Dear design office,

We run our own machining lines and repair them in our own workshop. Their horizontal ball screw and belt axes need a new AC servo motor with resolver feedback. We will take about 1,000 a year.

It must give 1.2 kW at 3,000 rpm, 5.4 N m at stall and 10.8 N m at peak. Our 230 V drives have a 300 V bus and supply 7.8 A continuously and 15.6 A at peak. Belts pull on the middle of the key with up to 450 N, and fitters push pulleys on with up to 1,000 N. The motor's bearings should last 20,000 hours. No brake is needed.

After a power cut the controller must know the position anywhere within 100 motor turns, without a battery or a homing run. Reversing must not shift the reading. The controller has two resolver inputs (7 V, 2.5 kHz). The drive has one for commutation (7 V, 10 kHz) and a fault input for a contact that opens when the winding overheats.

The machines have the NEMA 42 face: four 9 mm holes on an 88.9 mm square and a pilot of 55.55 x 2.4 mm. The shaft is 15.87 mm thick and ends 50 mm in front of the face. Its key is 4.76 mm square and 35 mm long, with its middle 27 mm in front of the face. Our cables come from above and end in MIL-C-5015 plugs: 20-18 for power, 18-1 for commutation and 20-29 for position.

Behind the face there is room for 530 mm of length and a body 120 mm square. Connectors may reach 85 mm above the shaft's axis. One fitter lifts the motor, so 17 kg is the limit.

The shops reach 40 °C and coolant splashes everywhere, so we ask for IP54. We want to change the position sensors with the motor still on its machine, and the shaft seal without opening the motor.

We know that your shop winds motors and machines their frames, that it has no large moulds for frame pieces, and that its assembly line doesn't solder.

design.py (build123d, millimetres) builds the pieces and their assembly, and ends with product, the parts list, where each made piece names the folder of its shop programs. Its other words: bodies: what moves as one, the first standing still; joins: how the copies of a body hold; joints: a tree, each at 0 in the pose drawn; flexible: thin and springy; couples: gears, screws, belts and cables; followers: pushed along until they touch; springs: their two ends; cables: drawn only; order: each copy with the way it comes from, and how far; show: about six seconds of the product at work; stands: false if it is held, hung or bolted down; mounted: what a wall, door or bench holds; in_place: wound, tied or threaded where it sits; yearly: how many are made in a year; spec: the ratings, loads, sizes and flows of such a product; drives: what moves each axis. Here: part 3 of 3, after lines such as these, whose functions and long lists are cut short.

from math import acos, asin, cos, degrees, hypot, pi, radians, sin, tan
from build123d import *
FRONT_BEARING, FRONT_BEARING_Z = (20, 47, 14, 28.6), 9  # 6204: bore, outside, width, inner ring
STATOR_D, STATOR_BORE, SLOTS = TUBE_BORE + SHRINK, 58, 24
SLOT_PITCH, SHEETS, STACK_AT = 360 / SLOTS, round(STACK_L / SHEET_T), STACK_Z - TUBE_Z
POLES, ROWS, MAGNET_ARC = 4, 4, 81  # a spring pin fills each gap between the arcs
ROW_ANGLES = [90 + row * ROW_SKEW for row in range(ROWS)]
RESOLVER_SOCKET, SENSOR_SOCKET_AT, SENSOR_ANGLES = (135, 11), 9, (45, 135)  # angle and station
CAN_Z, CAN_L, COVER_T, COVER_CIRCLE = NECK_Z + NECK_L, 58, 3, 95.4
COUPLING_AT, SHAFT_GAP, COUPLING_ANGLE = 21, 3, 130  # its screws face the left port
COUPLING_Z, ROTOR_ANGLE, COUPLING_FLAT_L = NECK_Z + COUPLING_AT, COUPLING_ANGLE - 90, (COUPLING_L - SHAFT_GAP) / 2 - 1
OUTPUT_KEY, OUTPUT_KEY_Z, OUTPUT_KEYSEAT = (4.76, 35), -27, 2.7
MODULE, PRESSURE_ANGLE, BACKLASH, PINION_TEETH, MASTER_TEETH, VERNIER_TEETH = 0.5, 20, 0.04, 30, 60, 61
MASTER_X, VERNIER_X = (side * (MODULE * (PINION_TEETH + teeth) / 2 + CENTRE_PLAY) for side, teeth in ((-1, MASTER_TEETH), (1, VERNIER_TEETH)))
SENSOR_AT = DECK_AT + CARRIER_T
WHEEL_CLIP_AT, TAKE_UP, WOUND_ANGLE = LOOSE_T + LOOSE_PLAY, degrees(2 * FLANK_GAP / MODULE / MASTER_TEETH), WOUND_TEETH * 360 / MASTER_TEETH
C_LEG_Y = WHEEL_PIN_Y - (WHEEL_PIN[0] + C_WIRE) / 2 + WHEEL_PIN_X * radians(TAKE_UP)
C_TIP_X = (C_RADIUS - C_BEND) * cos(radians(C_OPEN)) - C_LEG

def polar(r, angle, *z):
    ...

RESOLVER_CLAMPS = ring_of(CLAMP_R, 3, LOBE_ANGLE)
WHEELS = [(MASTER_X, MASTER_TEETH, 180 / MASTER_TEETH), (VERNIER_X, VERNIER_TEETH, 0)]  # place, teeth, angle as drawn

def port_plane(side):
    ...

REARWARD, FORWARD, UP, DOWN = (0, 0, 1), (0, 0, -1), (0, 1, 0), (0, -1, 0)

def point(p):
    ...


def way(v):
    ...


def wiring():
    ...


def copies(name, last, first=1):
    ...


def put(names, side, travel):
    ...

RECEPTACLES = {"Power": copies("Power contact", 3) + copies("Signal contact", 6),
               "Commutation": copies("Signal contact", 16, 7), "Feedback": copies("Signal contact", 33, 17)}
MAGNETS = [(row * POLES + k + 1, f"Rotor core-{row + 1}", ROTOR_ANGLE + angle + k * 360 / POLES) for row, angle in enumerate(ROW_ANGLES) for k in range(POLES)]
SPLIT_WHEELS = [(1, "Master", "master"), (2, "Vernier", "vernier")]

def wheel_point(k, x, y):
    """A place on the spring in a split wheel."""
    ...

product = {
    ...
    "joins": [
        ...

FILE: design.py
        *[[f"Resolver plug-{k}", f"Resolver socket-{k}", "snap"] for k in (1, 2, 3)],
        *[[f"Synchro clamp-{k + 4}", f"Position resolver-{k // 2 + 1}", "clamp"] for k in range(4)],
        *[[name, "Rear housing-1", "press"] for name in copies("Label rivet", 2)],
        ["Rating label-1", "Rear housing-1", "glue"],
        ["Cover label-1", "Cover-1", "glue"],
    ],
    "joints": [
        {"name": "shaft", "type": "hinge", "on": "frame", "moves": "rotor", "at": point((0, 0, FRONT_BEARING_Z)), "axis": way(FORWARD)},
        {"name": "master resolver", "type": "hinge", "on": "frame", "moves": "master", "at": point((MASTER_X, 0, CAN_Z + SENSOR_AT)), "axis": way(FORWARD)},
        {"name": "vernier resolver", "type": "hinge", "on": "frame", "moves": "vernier", "at": point((VERNIER_X, 0, CAN_Z + SENSOR_AT)), "axis": way(FORWARD)},
        *[{"name": f"{body} take-up", "type": "hinge", "on": body, "moves": f"{body} loose half", "at": wheel_point(k, 0, 0), "axis": way(FORWARD), "range": [-WOUND_ANGLE, 2 * TAKE_UP]}
          for k, _, body in SPLIT_WHEELS],
    ],
    "followers": [{"joint": f"{body} take-up", "between": [f"{name} loose wheel-1", "Pinion-1"], "toward": -1} for _, name, body in SPLIT_WHEELS],
    "springs": [{"copy": f"Wheel spring-{k}", "from": [body, wheel_point(k, C_TIP_X, -C_LEG_Y)], "to": [f"{body} loose half", wheel_point(k, C_TIP_X, C_LEG_Y)]}
                for k, _, body in SPLIT_WHEELS],
    # The teeth and the journals of the loose halves get synthetic instrument grease for 150 C before the carrier goes in
    "couples": [
        {"follows": "master resolver", "drive": "shaft", "ratio": -PINION_TEETH / MASTER_TEETH, "between": ["Master wheel-1", "Pinion-1"]},
        {"follows": "vernier resolver", "drive": "shaft", "ratio": -PINION_TEETH / VERNIER_TEETH, "between": ["Vernier wheel-1", "Pinion-1"]},
    ],
    # 0.70 N m/A with warm magnets: 5.4 N m at stall on 7.8 A; the rated point is 3.8 N m at 3000 rpm
    "drives": [{"joint": "shaft", "by": ["Stator coil U-1", "Rotor magnet-1"], "rated": 5.4, "peak": 10.8, "speed": 18000, "brake": False}],
    # Supply: all from the drive and the controller in their cabinet, where the fuses are and the stop circuit cuts the drive.
    #   Three phases, 230 V from a 300 V bus, 7.8 A rated and 15.6 A peak: power receptacle, 1.3 mm2 leads, four coils in series a phase, star point.
    #   Earth: power receptacle, green lead, lug on bare metal of the rear housing; unpainted faces and the rods bond the other housings, the shrink fit the core.
    #   Three thermal switches in series, 24 V 0.1 A in the drive's fault chain: power receptacle, two white leads.
    #   Commutation resolver, 7 V 10 kHz 50 mA from the drive, sine and cosine back: commutation receptacle, six leads, keyed plug.
    #   Master and vernier resolvers, 7 V 2.5 kHz 20 mA from the controller, sine and cosine back: feedback receptacle, six leads and a keyed plug each.
    # Nothing is soldered at assembly. The resolvers' receptacles are wired and tested beforehand, and their plugs pass through the wall holes.
    # The stator's leads come with their contacts crimped on, which click into the power receptacle; their laced loop lets it lift out.
    "cables": wiring(),
    "order": [
        {"group": "stator", "steps": [
            {"put": ["Lamination-1"]},
            *[put(name, REARWARD, 2) for name in copies("Lamination", SHEETS, 2)],
            put(copies("Slot liner", SLOTS), REARWARD, 180),
            {"put": copies("Stator coil U", POLES), "in_place": "wound"},
            {"put": copies("Phase separator", 2), "in_place": "wound"},
            put("Thermal switch-1", REARWARD, 10),
            {"put": copies("Stator coil V", POLES), "in_place": "wound"},
            {"put": copies("Phase separator", 4, 3), "in_place": "wound"},
            put("Thermal switch-2", REARWARD, 10),
            {"put": copies("Stator coil W", POLES), "in_place": "wound"},
            put(copies("Slot wedge", SLOTS), REARWARD, 215),
            put("Thermal switch-3", REARWARD, 10),
            {"put": ["Insulating cap-1", "Insulating sleeve-1"], "in_place": "wound"}]},
        {"group": "rotor", "steps": [
            {"put": ["Shaft-1"]},
            put("Balance plate-1", REARWARD, 340),
            *[step for row, angle in enumerate(ROW_ANGLES, 1) for step in (put(f"Rotor pin-{row}", polar(1, ROTOR_ANGLE + angle, 0), 25), put(f"Rotor core-{row}", REARWARD, 340))],
            *[put(f"Rotor pin-{ROWS + k}", polar(1, angle + 180 / POLES, 0), 20) for k, _, angle in MAGNETS],
            *[put(f"Rotor magnet-{k}", polar(1, angle, 0), 20) for k, _, angle in MAGNETS],
            put("Balance plate-2", REARWARD, 170),
            {"put": ["Rotor wrap-1"], "in_place": "wound"},
            put(["Rear bearing inner-1", "Rear bearing outer-1"], REARWARD, 110),
            put("Resolver key-1", polar(1, 90 + ROTOR_ANGLE, 0), 30),
            put("Bearing retainer-1", FORWARD, 85),
            put(["Front bearing inner-1", "Front bearing outer-1"], FORWARD, 80),
            put("Shaft circlip-1", FORWARD, 65),
            {"group": "flange", "steps": [{"put": ["Front flange-1"]}, put("Tube dowel-1", REARWARD, 15), put("O-ring-1", REARWARD, 10)]},
            put("@flange", FORWARD, 80),
            put(copies("Bonded washer", 4), FORWARD, 12),
            put(copies("Retainer screw", 4), FORWARD, 35),
            put("Shaft seal-1", FORWARD, 60),
            put("Output key-1", polar(1, 90 + ROTOR_ANGLE, 0), 10)]},
        *[{"group": f"{name} receptacle", "steps": [
            {"put": [f"{name} receptacle-1"]}, put(f"{name} insulator-1", DOWN, 15), put(pins, DOWN, 30)]} for name, pins in RECEPTACLES.items()],

        {"group": "can", "steps": [
            {"group": "feedback shaft", "steps": [
                {"put": ["Feedback shaft-1"]},
                *[put([f"Feedback bearing inner-{k}", f"Feedback bearing outer-{k}"], FORWARD, 30) for k in (2, 1)],
                put("E-clip-1", (-1, 0, 0), 15)]},
            {"put": ["Can-1"]},
            put("Dowel-3", REARWARD, 50),
            put("Can O-ring-1", FORWARD, 10),
            put("@feedback shaft", REARWARD, 80),
            put("Bore circlip-1", REARWARD, 55),
            put("Pinion-1", REARWARD, 45),
            put("Gear screw-1", UP, 55)]},
        *[{"group": f"{body} wheel", "steps": [
            {"group": f"{body} loose half", "steps": [{"put": [f"{name} loose wheel-1"]}, put(f"Wheel pin-{k + 2}", REARWARD, 10)]},
            {"put": [f"{name} wheel-1"]},
            put(f"Wheel pin-{k}", REARWARD, 10),
            put(f"Wheel spring-{k}", REARWARD, 10),
            put(f"@{body} loose half", REARWARD, 10),
            put(f"E-clip-{k + 1}", polar(-1, WHEELS[k - 1][2], 0), 25)]} for k, name, body in SPLIT_WHEELS],
        *[{"group": name, "steps": [{"put": unit}, put(f"Resolver socket-{k + 1}", polar(1, angle, 0), 10)]}  # these come assembled from their maker
          for k, (name, unit, angle) in enumerate([("resolver stator", ["Resolver stator-1"], RESOLVER_SOCKET[0]),
                                                   *[(f"{body} resolver", [f"Position resolver-{k}", f"Position resolver shaft-{k}"], SENSOR_ANGLES[k - 1]) for k, _, body in SPLIT_WHEELS]])],
        {"group": "carrier", "steps": [
            {"put": ["Carrier-1"]},
            *[put(f"@{body} resolver", REARWARD, 20) for *_, body in SPLIT_WHEELS],
            put(["Synchro clamp-4", "Synchro clamp-6"], UP, 20),
            put(["Synchro clamp-5", "Synchro clamp-7"], DOWN, 20),
            put(copies("Clamp screw", 7, 4), REARWARD, 40),
            *[put(f"@{body} wheel", FORWARD, 15) for *_, body in SPLIT_WHEELS],
            *[put(f"Gear screw-{k}", polar(1, 90 + angle - TAKE_UP, 0), 30) for k, (*_, angle) in enumerate(WHEELS, 2)]]},
        {"put": ["Stator tube-1"]},
        put("@stator", REARWARD, 260),
        {"group": "housing", "steps": [{"put": ["Rear housing-1"]}, put("Tube dowel-2", FORWARD, 15), put("Dowel-1", REARWARD, 10),
                                       put("O-ring-2", FORWARD, 10), put("Wave spring-1", FORWARD, 30), put(copies("Lead grommet", 2), FORWARD, 30)]},
        put("@housing", REARWARD, 20),
        put("@rotor", FORWARD, 380),
        *[{"group": f"rod {k}", "steps": [{"put": [f"Tie rod-{k}"]}, put(f"Tie rod washer-{k}", REARWARD, 300)]} for k in range(1, 5)],
        *[put(f"@rod {k}", FORWARD, 300) for k in range(1, 5)],
        put("Resolver rotor-1", REARWARD, 90),
        put("Resolver washer-1", REARWARD, 65),
        put("Resolver nut-1", REARWARD, 60),
        put("@resolver stator", REARWARD, 90),
        *[{"put": [f"Synchro clamp-{k + 1}"], "path": [[3 * v for v in way((*p, 0))], [70 * v for v in way(REARWARD)]]} for k, p in enumerate(RESOLVER_CLAMPS)],
        put(copies("Clamp screw", 3), REARWARD, 70),
        put("Earth lug-1", REARWARD, 60),
        put("Earth lock washer-1", REARWARD, 60),
        put("Earth screw-1", REARWARD, 70),
        put(["Large gasket-1", "Small gasket-1"], UP, 10),
        put("@Power receptacle", UP, 20),
        put("@Commutation receptacle", UP, 20),
        put(copies("Receptacle pan screw", 8), UP, 30),
        put("Resolver plug-1", REARWARD, 45),
        put("Coupling-1", REARWARD, 20),
        put("Coupling screw-1", polar(1, COUPLING_ANGLE, 0), 15),
        put("Neck gasket-1", REARWARD, 50),
        {"group": "neck", "steps": [{"put": ["Neck-1"]}, put("Dowel-2", REARWARD, 10)]},
        put("@neck", REARWARD, 75),
        put(copies("Neck lock washer", 3), REARWARD, 45),
        put(copies("Neck screw", 3), REARWARD, 60),
        put("@can", REARWARD, 25),
        put(copies("Can bonded washer", 3), REARWARD, 55),
        put(copies("Can screw", 3), REARWARD, 70),
        put("Coupling screw-2", polar(1, COUPLING_ANGLE, 0), 55),
        put("@carrier", REARWARD, 50),
        put(copies("Carrier screw", 4), REARWARD, 55),
        put("Feedback gasket-1", UP, 10),
        put("@Feedback receptacle", UP, 20),
        put(copies("Receptacle cap screw", 4), UP, 30),
        put(copies("Resolver plug", 3, 2), REARWARD, 20),
        put("Cover gasket-1", REARWARD, 10),
        put(copies("Cover stop", 3), REARWARD, 10),
        put("Cover-1", REARWARD, 10),
        put(copies("Cover lock washer", 3), REARWARD, 10),
        put(copies("Cover screw", 3), REARWARD, 15),
        *[put(f"{name}-{k + 1}", port_plane(side).z_dir, 30) for k, side in enumerate((-1, 1)) for name in ("Plug gasket", "Port plug")],
        put("Rating label-1", UP, 10),
        put(copies("Label rivet", 2), UP, 30),
        put("Cover label-1", REARWARD, 10),
    ],
    "show": [{"move": {"shaft": 90}, "seconds": 1}, {"move": {"shaft": -90}, "seconds": 1}, {"move": {"shaft": 1080}, "seconds": 3, "steady": True}, {"move": {"shaft": 720}, "seconds": 1}],
    "stands": False,  # in use it is bolted to a machine by its flange
    "mounted": ["Front flange-1"],
    "spec": {"grams": 13400,
             "volts": 230, "watts": 1200,  # the winding and the shaft; the resolvers have 7 V supplies of their own
             "mates": [["Front flange-1", "holes 88.9"]],
             "loads": [{"on": "Shaft-1", "newtons": 450, "way": way(DOWN), "at": point((0, 0, OUTPUT_KEY_Z))}, {"joint": "shaft", "newton_metres": 10.8}]},
}
